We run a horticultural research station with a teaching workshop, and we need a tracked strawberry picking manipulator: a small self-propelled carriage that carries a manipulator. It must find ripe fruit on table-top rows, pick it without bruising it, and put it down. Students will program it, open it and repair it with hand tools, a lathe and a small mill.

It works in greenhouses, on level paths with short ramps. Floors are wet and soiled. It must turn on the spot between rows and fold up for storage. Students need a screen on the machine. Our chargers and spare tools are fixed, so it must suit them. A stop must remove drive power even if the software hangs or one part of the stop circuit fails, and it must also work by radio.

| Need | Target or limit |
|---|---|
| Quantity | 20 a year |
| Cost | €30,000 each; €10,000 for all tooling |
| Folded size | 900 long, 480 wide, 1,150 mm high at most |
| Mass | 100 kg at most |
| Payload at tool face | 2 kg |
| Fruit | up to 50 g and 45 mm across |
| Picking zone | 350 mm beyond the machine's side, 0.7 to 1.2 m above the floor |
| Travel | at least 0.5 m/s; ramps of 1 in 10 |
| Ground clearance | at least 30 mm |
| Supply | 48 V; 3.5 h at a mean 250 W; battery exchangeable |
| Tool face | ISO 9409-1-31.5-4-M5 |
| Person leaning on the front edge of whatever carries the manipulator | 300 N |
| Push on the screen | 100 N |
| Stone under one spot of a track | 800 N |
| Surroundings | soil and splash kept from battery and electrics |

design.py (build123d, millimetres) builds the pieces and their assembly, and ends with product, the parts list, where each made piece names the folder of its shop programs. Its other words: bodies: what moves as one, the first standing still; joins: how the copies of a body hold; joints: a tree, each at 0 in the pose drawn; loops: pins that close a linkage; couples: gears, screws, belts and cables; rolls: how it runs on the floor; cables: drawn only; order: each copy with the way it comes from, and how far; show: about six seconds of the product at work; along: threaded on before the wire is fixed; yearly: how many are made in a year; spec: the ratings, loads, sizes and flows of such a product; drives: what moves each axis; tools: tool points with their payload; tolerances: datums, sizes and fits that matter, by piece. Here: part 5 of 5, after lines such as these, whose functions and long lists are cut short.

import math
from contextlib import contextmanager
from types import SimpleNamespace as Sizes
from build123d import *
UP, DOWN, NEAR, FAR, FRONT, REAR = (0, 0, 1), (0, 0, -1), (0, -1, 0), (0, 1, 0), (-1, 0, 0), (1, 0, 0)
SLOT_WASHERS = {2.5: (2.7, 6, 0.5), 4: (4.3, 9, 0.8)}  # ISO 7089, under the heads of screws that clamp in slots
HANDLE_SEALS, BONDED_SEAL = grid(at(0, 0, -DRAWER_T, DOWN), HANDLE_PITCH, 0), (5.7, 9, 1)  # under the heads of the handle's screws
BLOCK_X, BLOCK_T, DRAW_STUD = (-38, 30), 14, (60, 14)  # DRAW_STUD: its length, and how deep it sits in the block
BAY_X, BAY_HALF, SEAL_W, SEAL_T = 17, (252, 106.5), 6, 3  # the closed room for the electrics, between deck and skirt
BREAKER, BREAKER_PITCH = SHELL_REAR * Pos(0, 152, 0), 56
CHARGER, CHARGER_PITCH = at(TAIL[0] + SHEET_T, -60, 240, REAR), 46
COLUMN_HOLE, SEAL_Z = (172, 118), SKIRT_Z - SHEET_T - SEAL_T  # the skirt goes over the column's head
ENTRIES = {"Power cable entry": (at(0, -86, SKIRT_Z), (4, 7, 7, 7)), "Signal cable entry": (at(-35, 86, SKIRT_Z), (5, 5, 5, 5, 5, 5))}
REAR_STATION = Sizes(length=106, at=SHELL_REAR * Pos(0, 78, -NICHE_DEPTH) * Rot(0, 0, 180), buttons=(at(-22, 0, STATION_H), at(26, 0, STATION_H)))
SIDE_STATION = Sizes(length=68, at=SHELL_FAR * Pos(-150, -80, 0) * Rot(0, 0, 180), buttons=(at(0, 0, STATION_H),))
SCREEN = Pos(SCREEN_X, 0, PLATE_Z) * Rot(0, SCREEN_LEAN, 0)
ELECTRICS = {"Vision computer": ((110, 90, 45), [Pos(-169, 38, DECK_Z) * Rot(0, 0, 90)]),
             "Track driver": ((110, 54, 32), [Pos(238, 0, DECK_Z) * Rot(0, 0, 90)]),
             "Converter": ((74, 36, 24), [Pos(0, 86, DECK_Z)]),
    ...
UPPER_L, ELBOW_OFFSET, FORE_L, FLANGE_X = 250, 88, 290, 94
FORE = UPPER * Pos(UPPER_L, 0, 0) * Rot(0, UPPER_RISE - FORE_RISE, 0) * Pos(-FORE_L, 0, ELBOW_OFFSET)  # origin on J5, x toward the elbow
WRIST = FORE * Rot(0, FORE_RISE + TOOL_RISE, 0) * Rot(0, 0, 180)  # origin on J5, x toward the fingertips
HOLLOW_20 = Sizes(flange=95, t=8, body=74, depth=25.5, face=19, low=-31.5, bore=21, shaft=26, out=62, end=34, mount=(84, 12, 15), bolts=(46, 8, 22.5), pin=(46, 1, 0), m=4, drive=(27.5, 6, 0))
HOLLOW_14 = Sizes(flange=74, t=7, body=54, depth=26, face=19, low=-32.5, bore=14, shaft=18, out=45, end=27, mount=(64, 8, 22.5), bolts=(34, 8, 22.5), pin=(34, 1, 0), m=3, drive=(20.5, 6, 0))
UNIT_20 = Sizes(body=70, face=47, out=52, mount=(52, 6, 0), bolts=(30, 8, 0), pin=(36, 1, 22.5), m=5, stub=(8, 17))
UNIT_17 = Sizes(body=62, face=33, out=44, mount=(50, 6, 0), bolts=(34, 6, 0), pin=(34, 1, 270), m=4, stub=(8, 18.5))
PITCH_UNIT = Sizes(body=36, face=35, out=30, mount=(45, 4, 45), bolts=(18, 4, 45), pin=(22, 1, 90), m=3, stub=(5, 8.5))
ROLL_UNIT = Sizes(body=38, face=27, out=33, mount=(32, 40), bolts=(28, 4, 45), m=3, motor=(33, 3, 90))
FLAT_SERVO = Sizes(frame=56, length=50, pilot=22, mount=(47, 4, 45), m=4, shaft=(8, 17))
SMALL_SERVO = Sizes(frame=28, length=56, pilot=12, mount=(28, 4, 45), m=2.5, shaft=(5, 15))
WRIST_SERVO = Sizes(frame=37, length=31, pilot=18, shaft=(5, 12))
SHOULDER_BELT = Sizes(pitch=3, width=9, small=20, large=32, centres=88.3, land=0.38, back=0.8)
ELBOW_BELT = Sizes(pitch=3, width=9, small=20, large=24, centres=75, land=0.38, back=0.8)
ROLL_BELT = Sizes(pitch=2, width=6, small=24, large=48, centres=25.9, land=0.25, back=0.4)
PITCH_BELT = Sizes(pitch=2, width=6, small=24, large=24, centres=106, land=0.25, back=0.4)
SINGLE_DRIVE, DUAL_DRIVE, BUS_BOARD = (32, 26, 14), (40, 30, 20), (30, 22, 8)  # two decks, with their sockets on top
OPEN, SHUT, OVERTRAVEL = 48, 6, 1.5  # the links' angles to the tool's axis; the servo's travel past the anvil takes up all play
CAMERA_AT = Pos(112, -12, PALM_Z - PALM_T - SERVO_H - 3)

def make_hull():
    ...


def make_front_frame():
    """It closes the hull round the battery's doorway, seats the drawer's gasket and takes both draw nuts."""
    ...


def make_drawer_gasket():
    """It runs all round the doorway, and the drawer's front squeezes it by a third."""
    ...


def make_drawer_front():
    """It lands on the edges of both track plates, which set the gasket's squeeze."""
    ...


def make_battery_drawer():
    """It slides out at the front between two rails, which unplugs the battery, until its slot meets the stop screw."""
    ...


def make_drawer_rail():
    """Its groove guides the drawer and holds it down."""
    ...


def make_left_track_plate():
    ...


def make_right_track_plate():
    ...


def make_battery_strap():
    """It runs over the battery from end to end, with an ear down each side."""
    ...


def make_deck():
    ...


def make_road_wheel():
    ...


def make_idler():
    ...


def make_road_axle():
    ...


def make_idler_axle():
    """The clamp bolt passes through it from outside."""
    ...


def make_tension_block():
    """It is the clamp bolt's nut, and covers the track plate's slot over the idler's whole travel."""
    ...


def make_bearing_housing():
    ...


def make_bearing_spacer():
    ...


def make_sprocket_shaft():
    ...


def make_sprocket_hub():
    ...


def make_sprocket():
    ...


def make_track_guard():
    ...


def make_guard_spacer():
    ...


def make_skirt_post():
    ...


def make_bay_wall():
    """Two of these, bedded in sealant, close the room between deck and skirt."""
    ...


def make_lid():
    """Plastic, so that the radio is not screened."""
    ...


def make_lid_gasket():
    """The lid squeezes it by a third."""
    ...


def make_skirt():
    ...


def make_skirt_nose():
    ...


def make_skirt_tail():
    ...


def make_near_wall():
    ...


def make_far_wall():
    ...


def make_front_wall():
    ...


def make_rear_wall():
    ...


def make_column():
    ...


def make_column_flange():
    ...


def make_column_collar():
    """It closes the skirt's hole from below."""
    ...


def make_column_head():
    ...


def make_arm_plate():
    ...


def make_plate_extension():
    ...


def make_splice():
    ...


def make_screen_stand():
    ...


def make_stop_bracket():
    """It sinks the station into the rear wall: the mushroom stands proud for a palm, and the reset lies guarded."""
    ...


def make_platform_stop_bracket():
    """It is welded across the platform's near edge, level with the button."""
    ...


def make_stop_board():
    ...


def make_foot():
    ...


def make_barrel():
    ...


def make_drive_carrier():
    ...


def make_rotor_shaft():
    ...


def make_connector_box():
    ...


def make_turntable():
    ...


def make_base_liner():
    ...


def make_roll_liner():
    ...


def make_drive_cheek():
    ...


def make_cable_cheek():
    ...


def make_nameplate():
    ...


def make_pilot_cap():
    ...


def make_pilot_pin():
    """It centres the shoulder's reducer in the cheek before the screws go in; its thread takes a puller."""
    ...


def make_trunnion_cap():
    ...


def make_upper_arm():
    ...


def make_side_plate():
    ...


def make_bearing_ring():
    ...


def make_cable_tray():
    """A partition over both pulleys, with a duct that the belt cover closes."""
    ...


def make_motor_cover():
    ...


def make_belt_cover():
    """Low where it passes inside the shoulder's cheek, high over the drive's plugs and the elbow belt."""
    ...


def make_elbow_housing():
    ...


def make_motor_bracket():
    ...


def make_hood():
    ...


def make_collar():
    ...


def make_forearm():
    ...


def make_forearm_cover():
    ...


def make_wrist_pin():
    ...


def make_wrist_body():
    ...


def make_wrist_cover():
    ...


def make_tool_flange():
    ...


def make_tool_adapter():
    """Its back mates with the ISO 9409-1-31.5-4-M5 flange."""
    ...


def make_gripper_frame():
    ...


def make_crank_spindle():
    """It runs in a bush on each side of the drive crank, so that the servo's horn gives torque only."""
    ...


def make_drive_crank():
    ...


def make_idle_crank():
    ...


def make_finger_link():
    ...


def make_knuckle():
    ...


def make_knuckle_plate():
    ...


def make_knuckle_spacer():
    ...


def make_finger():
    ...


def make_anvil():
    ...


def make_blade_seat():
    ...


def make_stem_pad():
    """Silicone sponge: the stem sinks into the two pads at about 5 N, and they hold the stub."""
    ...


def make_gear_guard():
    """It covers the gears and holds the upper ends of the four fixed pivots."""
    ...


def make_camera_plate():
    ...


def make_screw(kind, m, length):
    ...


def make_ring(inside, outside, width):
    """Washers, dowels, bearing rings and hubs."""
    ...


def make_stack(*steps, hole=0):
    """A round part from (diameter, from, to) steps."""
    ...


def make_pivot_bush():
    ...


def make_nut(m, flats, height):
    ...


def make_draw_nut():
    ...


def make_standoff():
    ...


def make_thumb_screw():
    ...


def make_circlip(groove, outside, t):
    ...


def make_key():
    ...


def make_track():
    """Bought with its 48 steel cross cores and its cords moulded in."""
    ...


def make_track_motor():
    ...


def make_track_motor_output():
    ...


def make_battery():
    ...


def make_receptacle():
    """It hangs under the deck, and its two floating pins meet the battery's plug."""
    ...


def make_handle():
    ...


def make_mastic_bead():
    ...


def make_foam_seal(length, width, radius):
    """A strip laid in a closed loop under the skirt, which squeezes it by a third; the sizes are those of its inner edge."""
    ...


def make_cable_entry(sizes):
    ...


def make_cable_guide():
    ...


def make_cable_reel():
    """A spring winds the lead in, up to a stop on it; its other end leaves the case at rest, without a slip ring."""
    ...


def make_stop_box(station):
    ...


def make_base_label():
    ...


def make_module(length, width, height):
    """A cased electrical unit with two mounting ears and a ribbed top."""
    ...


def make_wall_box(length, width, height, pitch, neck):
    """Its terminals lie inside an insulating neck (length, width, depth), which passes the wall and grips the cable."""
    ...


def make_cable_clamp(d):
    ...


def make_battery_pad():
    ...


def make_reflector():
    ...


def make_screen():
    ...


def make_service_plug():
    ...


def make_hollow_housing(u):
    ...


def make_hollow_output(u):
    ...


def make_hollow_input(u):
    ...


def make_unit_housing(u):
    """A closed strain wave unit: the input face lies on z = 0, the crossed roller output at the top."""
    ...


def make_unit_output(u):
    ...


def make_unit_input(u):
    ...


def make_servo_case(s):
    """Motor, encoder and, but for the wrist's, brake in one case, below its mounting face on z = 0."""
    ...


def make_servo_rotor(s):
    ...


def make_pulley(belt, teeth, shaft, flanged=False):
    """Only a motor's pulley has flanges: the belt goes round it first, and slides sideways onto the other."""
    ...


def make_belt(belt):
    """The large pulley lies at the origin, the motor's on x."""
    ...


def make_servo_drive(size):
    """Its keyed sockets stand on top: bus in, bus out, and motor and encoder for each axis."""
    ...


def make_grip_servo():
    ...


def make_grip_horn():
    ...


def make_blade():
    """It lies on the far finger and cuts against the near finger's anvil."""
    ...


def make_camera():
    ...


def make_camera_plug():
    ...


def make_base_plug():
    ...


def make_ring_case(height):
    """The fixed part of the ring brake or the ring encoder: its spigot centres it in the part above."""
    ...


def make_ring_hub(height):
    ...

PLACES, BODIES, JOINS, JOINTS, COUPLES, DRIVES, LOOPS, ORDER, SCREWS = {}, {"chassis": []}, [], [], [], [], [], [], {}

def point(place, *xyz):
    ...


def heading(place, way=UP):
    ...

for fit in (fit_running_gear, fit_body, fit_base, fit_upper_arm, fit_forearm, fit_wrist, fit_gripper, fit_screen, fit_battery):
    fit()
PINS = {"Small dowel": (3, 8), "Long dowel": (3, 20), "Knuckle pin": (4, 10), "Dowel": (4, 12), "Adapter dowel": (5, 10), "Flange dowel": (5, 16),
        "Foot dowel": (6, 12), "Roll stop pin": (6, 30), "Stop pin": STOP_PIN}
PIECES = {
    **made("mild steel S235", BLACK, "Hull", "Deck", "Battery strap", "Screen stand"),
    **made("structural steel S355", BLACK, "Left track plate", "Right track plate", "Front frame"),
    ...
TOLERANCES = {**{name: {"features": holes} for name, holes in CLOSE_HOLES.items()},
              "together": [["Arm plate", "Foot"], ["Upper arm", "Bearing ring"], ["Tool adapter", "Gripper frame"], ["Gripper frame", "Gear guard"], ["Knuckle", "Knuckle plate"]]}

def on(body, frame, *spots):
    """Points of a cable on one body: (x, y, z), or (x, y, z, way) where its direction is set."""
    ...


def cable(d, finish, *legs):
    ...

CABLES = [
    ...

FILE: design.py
    cable(4, "#c8c8c4", on("forearm", FORE, (138, 7, -6, NEAR), (134, -10, -9), (130, -20, -21, DOWN), (130, -20, -31, DOWN), (117, -19, -43, FRONT), (30, -19, -36)),
          on("wrist", WRIST, (5, 20, -36), (44, 20, -35), (70, 14, -37)), on("tool", WRIST * CAMERA_AT, (-25, 4, -10))),  # tool lead: a spiral cord that stretches by 300 for J5 and J6
    *[cable(1.6, colour, on("tool", WRIST * CAMERA_AT, (-21, y, -29, DOWN), (-18, y + 2, -58), (-9, y + 4, -65), (-8, y + 16, -37), (-19, y + 19, -4), (-4.3, y + 10, 12)))
      for colour, y in (("#5a1a1a", 8), ("white", 10))],  # grip servo
]


def copies(name, piece):
    return [place * piece for place in PLACES[name]]


if __name__ == "__main__":
    assembly = Compound(children=[
        *copies("Hull", make_hull()),  # Hull
        *copies("Left track plate", make_left_track_plate()),  # Left track plate
        *copies("Right track plate", make_right_track_plate()),  # Right track plate
        *copies("Front frame", make_front_frame()),  # Front frame
        *copies("Track motor case", make_track_motor()),  # Track motor case
        *copies("Track motor output", make_track_motor_output()),  # Track motor output
        *copies("Bearing housing", make_bearing_housing()),  # Bearing housing
        *copies("Shaft bearing inner ring", make_ring(20, 27, 12)),  # Shaft bearing inner ring
        *copies("Shaft bearing outer ring", make_ring(27.1, 42, 12)),  # Shaft bearing outer ring
        *copies("Bearing spacer", make_bearing_spacer()),  # Bearing spacer
        *copies("Sprocket shaft", make_sprocket_shaft()),  # Sprocket shaft
        *copies("Key", make_key()),  # Key
        *copies("Cap screw M6x25", make_screw("Cap screw", 6, 25)),  # Cap screw M6x25
        *copies("Sprocket hub", make_sprocket_hub()),  # Sprocket hub
        *copies("Sprocket", make_sprocket()),  # Sprocket
        *copies("Washer", make_ring(6.4, 12, 1.6)),  # Washer
        *copies("Cap screw M6x30", make_screw("Cap screw", 6, 30)),  # Cap screw M6x30
        *copies("End washer", make_ring(8.4, 30, 4)),  # End washer
        *copies("Bolt M8x20", make_screw("Bolt", 8, 20)),  # Bolt M8x20
        *copies("Road wheel", make_road_wheel()),  # Road wheel
        *copies("Wheel bearing inner ring", make_ring(12, 18.4, 10)),  # Wheel bearing inner ring
        *copies("Wheel bearing outer ring", make_ring(18.5, 32, 10)),  # Wheel bearing outer ring
        *copies("Road axle", make_road_axle()),  # Road axle
        *copies("Circlip", make_circlip(11.5, 15.7, 1)),  # Circlip
        *copies("Guard spacer", make_guard_spacer()),  # Guard spacer
        *copies("Cap screw M8x16", make_screw("Cap screw", 8, 16)),  # Cap screw M8x16
        *copies("Drawer rail", make_drawer_rail()),  # Drawer rail
        *copies("Cap screw M4x16", make_screw("Cap screw", 4, 16)),  # Cap screw M4x16
        *copies("Idler", make_idler()),  # Idler
        *copies("Idler bearing inner ring", make_ring(15, 20.4, 9)),  # Idler bearing inner ring
        *copies("Idler bearing outer ring", make_ring(20.5, 32, 9)),  # Idler bearing outer ring
        *copies("Idler axle", make_idler_axle()),  # Idler axle
        *copies("Idler circlip", make_circlip(14.3, 18.7, 1)),  # Idler circlip
        *copies("Tension block", make_tension_block()),  # Tension block
        *copies("Draw stud", make_stack((5, -DRAW_STUD[0], 0))),  # Draw stud
        *copies("Axle washer", make_ring(8.4, 16, 1.6)),  # Axle washer
        *copies("Bolt M8x90", make_screw("Bolt", 8, 90)),  # Bolt M8x90
        *copies("Draw nut", make_draw_nut()),  # Draw nut
        *copies("Track", make_track()),  # Track
        *copies("Track guard", make_track_guard()),  # Track guard
        *copies("Bolt M8x16", make_screw("Bolt", 8, 16)),  # Bolt M8x16
        *copies("Drawer gasket", make_drawer_gasket()),  # Drawer gasket
        *copies("Mastic bead", make_mastic_bead()),  # Mastic bead
        *copies("Column flange", make_column_flange()),  # Column flange
        *copies("Column", make_column()),  # Column
        *copies("Column collar", make_column_collar()),  # Column collar
        *copies("Column seal", make_foam_seal(COLUMN_HOLE[0] + 2, COLUMN_HOLE[1] + 2, 8)),  # Column seal
        *copies("Column head", make_column_head()),  # Column head
        *copies("Supply cable clamp", make_cable_clamp(7)),  # Supply cable clamp
        *copies("Deck", make_deck()),  # Deck
        *copies("Bolt M10x25", make_screw("Bolt", 10, 25)),  # Bolt M10x25
        *copies("Nut", make_nut(10, 16, 8.4)),  # Nut
        *copies("Skirt post", make_skirt_post()),  # Skirt post
        *copies("Cap screw M6x16", make_screw("Cap screw", 6, 16)),  # Cap screw M6x16
        *copies("Battery receptacle", make_receptacle()),  # Battery receptacle
        *copies("Cap screw M4x12", make_screw("Cap screw", 4, 12)),  # Cap screw M4x12
        *copies("Bay wall", make_bay_wall()),  # Bay wall
        *copies("Bay grommet", make_stack((11.9, -4, 0), (16, 0, 2), hole=6)),  # Bay grommet
        *copies("Bay vent", make_stack((11.9, -4, 0), (16, 0, 4))),  # Bay vent
        *copies("Cap screw M6x12", make_screw("Cap screw", 6, 12)),  # Cap screw M6x12
        *copies("Vision computer", make_module(*ELECTRICS["Vision computer"][0])),  # Vision computer
        *copies("Cap screw M4x8", make_screw("Cap screw", 4, 8)),  # Cap screw M4x8
        *copies("Track driver", make_module(*ELECTRICS["Track driver"][0])),  # Track driver
        *copies("Converter", make_module(*ELECTRICS["Converter"][0])),  # Converter
        *copies("Fuse block", make_module(*ELECTRICS["Fuse block"][0])),  # Fuse block
        *copies("Contactor", make_module(*ELECTRICS["Contactor"][0])),  # Contactor
        *copies("Precharge resistor", make_module(*ELECTRICS["Precharge resistor"][0])),  # Precharge resistor
        *copies("Radio receiver", make_module(*ELECTRICS["Radio receiver"][0])),  # Radio receiver
        *copies("Standoff", make_standoff()),  # Standoff
        *copies("Stop board", make_stop_board()),  # Stop board
        *copies("Cap screw M3x6", make_screw("Cap screw", 3, 6)),  # Cap screw M3x6
        *copies("Skirt", make_skirt()),  # Skirt
        *copies("Skirt nose", make_skirt_nose()),  # Skirt nose
        *copies("Skirt tail", make_skirt_tail()),  # Skirt tail
        *copies("Clinch nut", make_stack((6.4, -0.9, 0), (8.7, 0, 2), hole=5)),  # Clinch nut
        *copies("Small clinch nut", make_stack((5.4, -0.9, 0), (7.9, 0, 2), hole=4)),  # Small clinch nut
        *copies("Button screw M4x6", make_screw("Button screw", 4, 6)),  # Button screw M4x6
        *copies("Bay seal", make_foam_seal(2 * BAY_HALF[0] - 3, 2 * BAY_HALF[1] - 4, 2)),  # Bay seal
        *copies("Reflector", make_reflector()),  # Reflector
        *copies("Charging socket", make_wall_box(60, 18, 27, CHARGER_PITCH, (12, 12, 14))),  # Charging socket
        *copies("Power cable entry", make_cable_entry(ENTRIES["Power cable entry"][1])),  # Power cable entry
        *copies("Signal cable entry", make_cable_entry(ENTRIES["Signal cable entry"][1])),  # Signal cable entry
        *copies("Cap screw M6x10", make_screw("Cap screw", 6, 10)),  # Cap screw M6x10
        *copies("Lid gasket", make_lid_gasket()),  # Lid gasket
        *copies("Lid", make_lid()),  # Lid
        *copies("Button screw M4x10", make_screw("Button screw", 4, 10)),  # Button screw M4x10
        *copies("Cable reel", make_cable_reel()),  # Cable reel
        *copies("Far wall", make_far_wall()),  # Far wall
        *copies("Rear wall", make_rear_wall()),  # Rear wall
        *copies("Breaker", make_wall_box(70, 42, 22, BREAKER_PITCH, (39, 21, 24))),  # Breaker
        *copies("Cable guide", make_cable_guide()),  # Cable guide
        *copies("Button screw M5x10", make_screw("Button screw", 5, 10)),  # Button screw M5x10
        *copies("Near wall", make_near_wall()),  # Near wall
        *copies("Front wall", make_front_wall()),  # Front wall
        *copies("Thumb screw", make_thumb_screw()),  # Thumb screw
        *copies("Arm plate", make_arm_plate()),  # Arm plate
        *copies("Splice", make_splice()),  # Splice
        *copies("Plate extension", make_plate_extension()),  # Plate extension
        *copies("Platform stop bracket", make_platform_stop_bracket()),  # Platform stop bracket
        *copies("Stop bracket", make_stop_bracket()),  # Stop bracket
        *copies("Stop box", make_stop_box(REAR_STATION)),  # Stop box
        *copies("Side stop box", make_stop_box(SIDE_STATION)),  # Side stop box
        *copies("Cap screw M4x10", make_screw("Cap screw", 4, 10)),  # Cap screw M4x10
        *copies("Stop button", make_stack((20, -38, -12), (22, -12, 0), (29, 0, 8), (18, 8, 16), (40, 16, 28))),  # Stop button
        *copies("Reset button", make_stack((20, -38, -12), (22, -12, 0), (29, 0, 10), (23, 10, 12))),  # Reset button
        *copies("Bolt M6x12", make_screw("Bolt", 6, 12)),  # Bolt M6x12
        *copies("Drive carrier", make_drive_carrier()),  # Drive carrier
        *copies("Stop pin", make_ring(0, *PINS["Stop pin"])),  # Stop pin
        *copies("J1 motor stator", make_stack((70, 0, 10), (65, -4, 14), hole=49)),  # J1 motor stator
        *copies("J1 reducer housing", make_hollow_housing(HOLLOW_20)),  # J1 reducer housing
        *copies("J1 reducer output", make_hollow_output(HOLLOW_20)),  # J1 reducer output
        *copies("J1 reducer input", make_hollow_input(HOLLOW_20)),  # J1 reducer input
        *copies("Rotor shaft", make_rotor_shaft()),  # Rotor shaft
        *copies("Cap screw M3x12", make_screw("Cap screw", 3, 12)),  # Cap screw M3x12
        *copies("J1 motor rotor", make_ring(42, 48, 10)),  # J1 motor rotor
        *copies("Cap screw M3x14", make_screw("Cap screw", 3, 14)),  # Cap screw M3x14
        *copies("J1 brake case", make_ring_case(14)),  # J1 brake case
        *copies("J1 brake hub", make_ring_hub(14)),  # J1 brake hub
        *copies("J1 encoder case", make_ring_case(8)),  # J1 encoder case
        *copies("J1 encoder hub", make_ring_hub(8)),  # J1 encoder hub
        *copies("Cap screw M3x30", make_screw("Cap screw", 3, 30)),  # Cap screw M3x30
        *copies("Rotor circlip", make_circlip(37.5, 46.3, 1.75)),  # Rotor circlip
        *copies("Barrel", make_barrel()),  # Barrel
        *copies("Foot dowel", make_ring(0, *PINS["Foot dowel"])),  # Foot dowel
        *copies("J1 seal", make_ring(125, 136, 5)),  # J1 seal
        *copies("Base label", make_base_label()),  # Base label
        *copies("Cap screw M5x20", make_screw("Cap screw", 5, 20)),  # Cap screw M5x20
        *copies("Countersunk screw M4x16", make_screw("Countersunk screw", 4, 16)),  # Countersunk screw M4x16
        *copies("Countersunk screw M4x8", make_screw("Countersunk screw", 4, 8)),  # Countersunk screw M4x8
        *copies("Foot", make_foot()),  # Foot
        *copies("Single drive", make_servo_drive(SINGLE_DRIVE)),  # Single drive
        *copies("Cap screw M2.5x6", make_screw("Cap screw", 2.5, 6)),  # Cap screw M2.5x6
        *copies("Countersunk screw M5x16", make_screw("Countersunk screw", 5, 16)),  # Countersunk screw M5x16
        *copies("Connector box", make_connector_box()),  # Connector box
        *copies("Countersunk screw M3x20", make_screw("Countersunk screw", 3, 20)),  # Countersunk screw M3x20
        *copies("Base socket", make_stack((16, -8, 8), (19, 0, 2))),  # Base socket
        *copies("Base plug", make_base_plug()),  # Base plug
        *copies("Service plug", make_service_plug()),  # Service plug
        *copies("Small dowel", make_ring(0, *PINS["Small dowel"])),  # Small dowel
        *copies("Turntable", make_turntable()),  # Turntable
        *copies("Button screw M6x10", make_screw("Button screw", 6, 10)),  # Button screw M6x10
        *copies("Base liner", make_base_liner()),  # Base liner
        *copies("Base grommet", make_stack((17.9, -2, 0), (24, 0, 2), hole=6.5)),  # Base grommet
        *copies("Dowel", make_ring(0, *PINS["Dowel"])),  # Dowel
        *copies("Drive cheek", make_drive_cheek()),  # Drive cheek
        *copies("Cap screw M6x20", make_screw("Cap screw", 6, 20)),  # Cap screw M6x20
        *copies("Cable cheek", make_cable_cheek()),  # Cable cheek
        *copies("Nameplate", make_nameplate()),  # Nameplate
        *copies("Cap screw M2x4", make_screw("Cap screw", 2, 4)),  # Cap screw M2x4
        *copies("Upper arm", make_upper_arm()),  # Upper arm
        *copies("J2 reducer housing", make_unit_housing(UNIT_20)),  # J2 reducer housing
        *copies("J2 reducer output", make_unit_output(UNIT_20)),  # J2 reducer output
        *copies("J2 reducer input", make_unit_input(UNIT_20)),  # J2 reducer input
        *copies("J2 pulley", make_pulley(SHOULDER_BELT, SHOULDER_BELT.large, 8)),  # J2 pulley
        *copies("Set screw M3x4", make_screw("Set screw", 3, 4)),  # Set screw M3x4
        *copies("Arm servo case", make_servo_case(FLAT_SERVO)),  # Arm servo case
        *copies("Arm servo rotor", make_servo_rotor(FLAT_SERVO)),  # Arm servo rotor
        *copies("Arm motor pulley", make_pulley(SHOULDER_BELT, SHOULDER_BELT.small, 8, True)),  # Arm motor pulley
        *copies("Washer M4", make_ring(*SLOT_WASHERS[4])),  # Washer M4

        *copies("J2 belt", make_belt(SHOULDER_BELT)),  # J2 belt
        *copies("J3 reducer housing", make_unit_housing(UNIT_17)),  # J3 reducer housing
        *copies("J3 reducer output", make_unit_output(UNIT_17)),  # J3 reducer output
        *copies("J3 reducer input", make_unit_input(UNIT_17)),  # J3 reducer input
        *copies("J3 pulley", make_pulley(ELBOW_BELT, ELBOW_BELT.large, 8)),  # J3 pulley
        *copies("J3 belt", make_belt(ELBOW_BELT)),  # J3 belt
        *copies("Dual drive", make_servo_drive(DUAL_DRIVE)),  # Dual drive
        *copies("Cable tray", make_cable_tray()),  # Cable tray
        *copies("Cap screw M3x8", make_screw("Cap screw", 3, 8)),  # Cap screw M3x8
        *copies("Bearing ring", make_bearing_ring()),  # Bearing ring
        *copies("Trunnion bearing inner ring", make_ring(30, 34, 7)),  # Trunnion bearing inner ring
        *copies("Trunnion bearing outer ring", make_ring(34.1, 42, 7)),  # Trunnion bearing outer ring
        *copies("Elbow housing", make_elbow_housing()),  # Elbow housing
        *copies("Side plate", make_side_plate()),  # Side plate
        *copies("Trunnion cap", make_trunnion_cap()),  # Trunnion cap
        *copies("Countersunk screw M3x10", make_screw("Countersunk screw", 3, 10)),  # Countersunk screw M3x10
        *copies("Motor cover", make_motor_cover()),  # Motor cover
        *copies("Belt cover", make_belt_cover()),  # Belt cover
        *copies("Button screw M3x8", make_screw("Button screw", 3, 8)),  # Button screw M3x8
        *copies("Button screw M3x6", make_screw("Button screw", 3, 6)),  # Button screw M3x6
        *copies("Pilot pin", make_pilot_pin()),  # Pilot pin
        *copies("Long dowel", make_ring(0, *PINS["Long dowel"])),  # Long dowel
        *copies("Cap screw M5x25", make_screw("Cap screw", 5, 25)),  # Cap screw M5x25
        *copies("Pilot cap", make_pilot_cap()),  # Pilot cap
        *copies("Roll stop pin", make_ring(0, *PINS["Roll stop pin"])),  # Roll stop pin
        *copies("J4 reducer housing", make_hollow_housing(HOLLOW_14)),  # J4 reducer housing
        *copies("J4 reducer output", make_hollow_output(HOLLOW_14)),  # J4 reducer output
        *copies("J4 reducer input", make_hollow_input(HOLLOW_14)),  # J4 reducer input
        *copies("J4 pulley", make_pulley(ROLL_BELT, ROLL_BELT.large, 0)),  # J4 pulley
        *copies("Motor bracket", make_motor_bracket()),  # Motor bracket
        *copies("Forearm servo case", make_servo_case(SMALL_SERVO)),  # Forearm servo case
        *copies("Forearm servo rotor", make_servo_rotor(SMALL_SERVO)),  # Forearm servo rotor
        *copies("Small pulley", make_pulley(PITCH_BELT, PITCH_BELT.small, 5, True)),  # Small pulley
        *copies("J4 belt", make_belt(ROLL_BELT)),  # J4 belt
        *copies("Collar", make_collar()),  # Collar
        *copies("Roll liner", make_roll_liner()),  # Roll liner
        *copies("Hood", make_hood()),  # Hood
        *copies("Button screw M3x10", make_screw("Button screw", 3, 10)),  # Button screw M3x10
        *copies("Forearm", make_forearm()),  # Forearm
        *copies("Lead sleeve", make_stack((9.9, -8, 0), (13, 0, 1), hole=4)),  # Lead sleeve
        *copies("Wrist body", make_wrist_body()),  # Wrist body
        *copies("Wrist bearing inner ring", make_ring(25, 28.8, 7)),  # Wrist bearing inner ring
        *copies("Wrist bearing outer ring", make_ring(28.9, 37, 7)),  # Wrist bearing outer ring
        *copies("J6 reducer housing", make_unit_housing(ROLL_UNIT)),  # J6 reducer housing
        *copies("J6 reducer output", make_unit_output(ROLL_UNIT)),  # J6 reducer output
        *copies("J6 reducer input", make_unit_input(ROLL_UNIT)),  # J6 reducer input
        *copies("Wrist servo case", make_servo_case(WRIST_SERVO)),  # Wrist servo case
        *copies("Wrist servo rotor", make_servo_rotor(WRIST_SERVO)),  # Wrist servo rotor
        *copies("Cap screw M2.5x35", make_screw("Cap screw", 2.5, 35)),  # Cap screw M2.5x35
        *copies("Wrist cover", make_wrist_cover()),  # Wrist cover
        *copies("Countersunk screw M2.5x8", make_screw("Countersunk screw", 2.5, 8)),  # Countersunk screw M2.5x8
        *copies("Teach button", make_stack((10, -11, 0), (12, 0, 1), (9, 1, 4))),  # Teach button
        *copies("Tie mount", make_cable_clamp(3)),  # Tie mount
        *copies("J5 reducer housing", make_unit_housing(PITCH_UNIT)),  # J5 reducer housing
        *copies("J5 reducer output", make_unit_output(PITCH_UNIT)),  # J5 reducer output
        *copies("J5 reducer input", make_unit_input(PITCH_UNIT)),  # J5 reducer input
        *copies("Wrist pin", make_wrist_pin()),  # Wrist pin
        *copies("Wrist sleeve", make_stack((18.9, -18, 0), (24, 0, 1), hole=16.5)),  # Wrist sleeve
        *copies("Countersunk screw M3x8", make_screw("Countersunk screw", 3, 8)),  # Countersunk screw M3x8
        *copies("J5 pulley", make_pulley(PITCH_BELT, PITCH_BELT.large, 5)),  # J5 pulley
        *copies("Washer M2.5", make_ring(*SLOT_WASHERS[2.5])),  # Washer M2.5
        *copies("Cap screw M2.5x8", make_screw("Cap screw", 2.5, 8)),  # Cap screw M2.5x8
        *copies("J5 belt", make_belt(PITCH_BELT)),  # J5 belt
        *copies("Forearm cover", make_forearm_cover()),  # Forearm cover
        *copies("Tool flange", make_tool_flange()),  # Tool flange
        *copies("Flange dowel", make_ring(0, *PINS["Flange dowel"])),  # Flange dowel
        *copies("Tool adapter", make_tool_adapter()),  # Tool adapter
        *copies("Countersunk screw M5x12", make_screw("Countersunk screw", 5, 12)),  # Countersunk screw M5x12
        *copies("Adapter dowel", make_ring(0, *PINS["Adapter dowel"])),  # Adapter dowel
        *copies("Gripper frame", make_gripper_frame()),  # Gripper frame
        *copies("Spindle bush", make_ring(8.03, 10, 5)),  # Spindle bush
        *copies("Grip servo case", make_grip_servo()),  # Grip servo case
        *copies("Grip servo horn", make_grip_horn()),  # Grip servo horn
        *copies("Crank spindle", make_crank_spindle()),  # Crank spindle
        *copies("Countersunk screw M2x4", make_screw("Countersunk screw", 2, 4)),  # Countersunk screw M2x4
        *copies("Countersunk screw M2.5x16", make_screw("Countersunk screw", 2.5, 16)),  # Countersunk screw M2.5x16
        *copies("Knuckle", make_knuckle()),  # Knuckle
        *copies("Knuckle pin", make_ring(0, *PINS["Knuckle pin"])),  # Knuckle pin
        *copies("Drive crank", make_drive_crank()),  # Drive crank
        *copies("Pivot bush", make_pivot_bush()),  # Pivot bush
        *copies("Finger link", make_finger_link()),  # Finger link
        *copies("Knuckle spacer", make_knuckle_spacer()),  # Knuckle spacer
        *copies("Knuckle plate", make_knuckle_plate()),  # Knuckle plate
        *copies("Finger", make_finger()),  # Finger
        *copies("Button screw M3x16", make_screw("Button screw", 3, 16)),  # Button screw M3x16
        *copies("Stem pad", make_stem_pad()),  # Stem pad
        *copies("Blade seat", make_blade_seat()),  # Blade seat
        *copies("Blade", make_blade()),  # Blade
        *copies("Cap screw M2x8", make_screw("Cap screw", 2, 8)),  # Cap screw M2x8
        *copies("Idle crank", make_idle_crank()),  # Idle crank
        *copies("Anvil", make_anvil()),  # Anvil
        *copies("Gear guard", make_gear_guard()),  # Gear guard
        *copies("Camera plate", make_camera_plate()),  # Camera plate
        *copies("Camera", make_camera()),  # Camera
        *copies("Tool board", make_servo_drive(BUS_BOARD)),  # Tool board
        *copies("Camera plug", make_camera_plug()),  # Camera plug
        *copies("Screen stand", make_screen_stand()),  # Screen stand
        *copies("Touch screen", make_screen()),  # Touch screen
        *copies("Battery drawer", make_battery_drawer()),  # Battery drawer
        *copies("Drawer front", make_drawer_front()),  # Drawer front
        *copies("Drawer handle", make_handle()),  # Drawer handle
        *copies("Bonded seal", make_ring(*BONDED_SEAL)),  # Bonded seal
        *copies("Cap screw M5x16", make_screw("Cap screw", 5, 16)),  # Cap screw M5x16
        *copies("Battery", make_battery()),  # Battery
        *copies("Battery strap", make_battery_strap()),  # Battery strap
        *copies("Battery pad", make_battery_pad()),  # Battery pad
        *copies("Cap screw M4x6", make_screw("Cap screw", 4, 6)),  # Cap screw M4x6
        *copies("Button screw M5x12", make_screw("Button screw", 5, 12)),  # Button screw M5x12
    ])

product = {
    "name": "Tracked strawberry picking manipulator",
    "yearly": 20,
    "pieces": PIECES,
    "bodies": BODIES,
    "joins": JOINS,
    "joints": JOINTS,
    "loops": LOOPS,
    "couples": COUPLES,
    "drives": DRIVES,
    # The arm is rated at its flange; the gripper carries one fruit of 50 g
    "tools": [{"on": "Tool flange-1", "at": point(WRIST, FLANGE_X, 0, 0), "payload_kg": 2}],
    # The sprockets roll on the inside of the tracks, and the tracks on the floor
    "rolls": {"along": FRONT, "wheels": [["left track", "Sprocket-1"], ["right track", "Sprocket-2"]]},
    "tolerances": TOLERANCES,
    "cables": CABLES,
    "order": ORDER,
    "show": [{"move": {"roll": 250}, "seconds": 1},
             {"move": {"J1": 70, "J2": -65, "J3": 70, "J5": -18}, "seconds": 1.3},
             {"move": {"J2": -88, "J3": 98, "J5": -23}, "seconds": 0.7},
             {"move": {"grip": OPEN - SHUT}, "seconds": 0.5},
             {"move": {"J2": -65, "J3": 70, "J4": 30, "J5": -18, "J6": -60}, "seconds": 0.7},
             {"move": {"J1": 0, "J2": -28, "J3": 17, "J4": 0, "J5": -74, "J6": 0}, "seconds": 1.3},
             {"move": {"grip": 0}, "seconds": 0.4},
             {"move": {"J2": 0, "J3": 0, "J5": 0}, "seconds": 0.9}],
    "spec": {"grams": 77000, "volts": 48, "watts": 250, "run_hours": 3.5,
             "loads": [{"on": "Plate extension-1", "newtons": 300, "way": DOWN}, {"on": "Touch screen-1", "newtons": 100, "way": heading(SCREEN, DOWN)},
                       {"on": "Road wheel-1", "newtons": 800, "way": UP}, {"on": "Idler-1", "newtons": 1800, "way": REAR}, {"on": "Anvil-1", "newtons": 50, "way": NEAR}]},
}
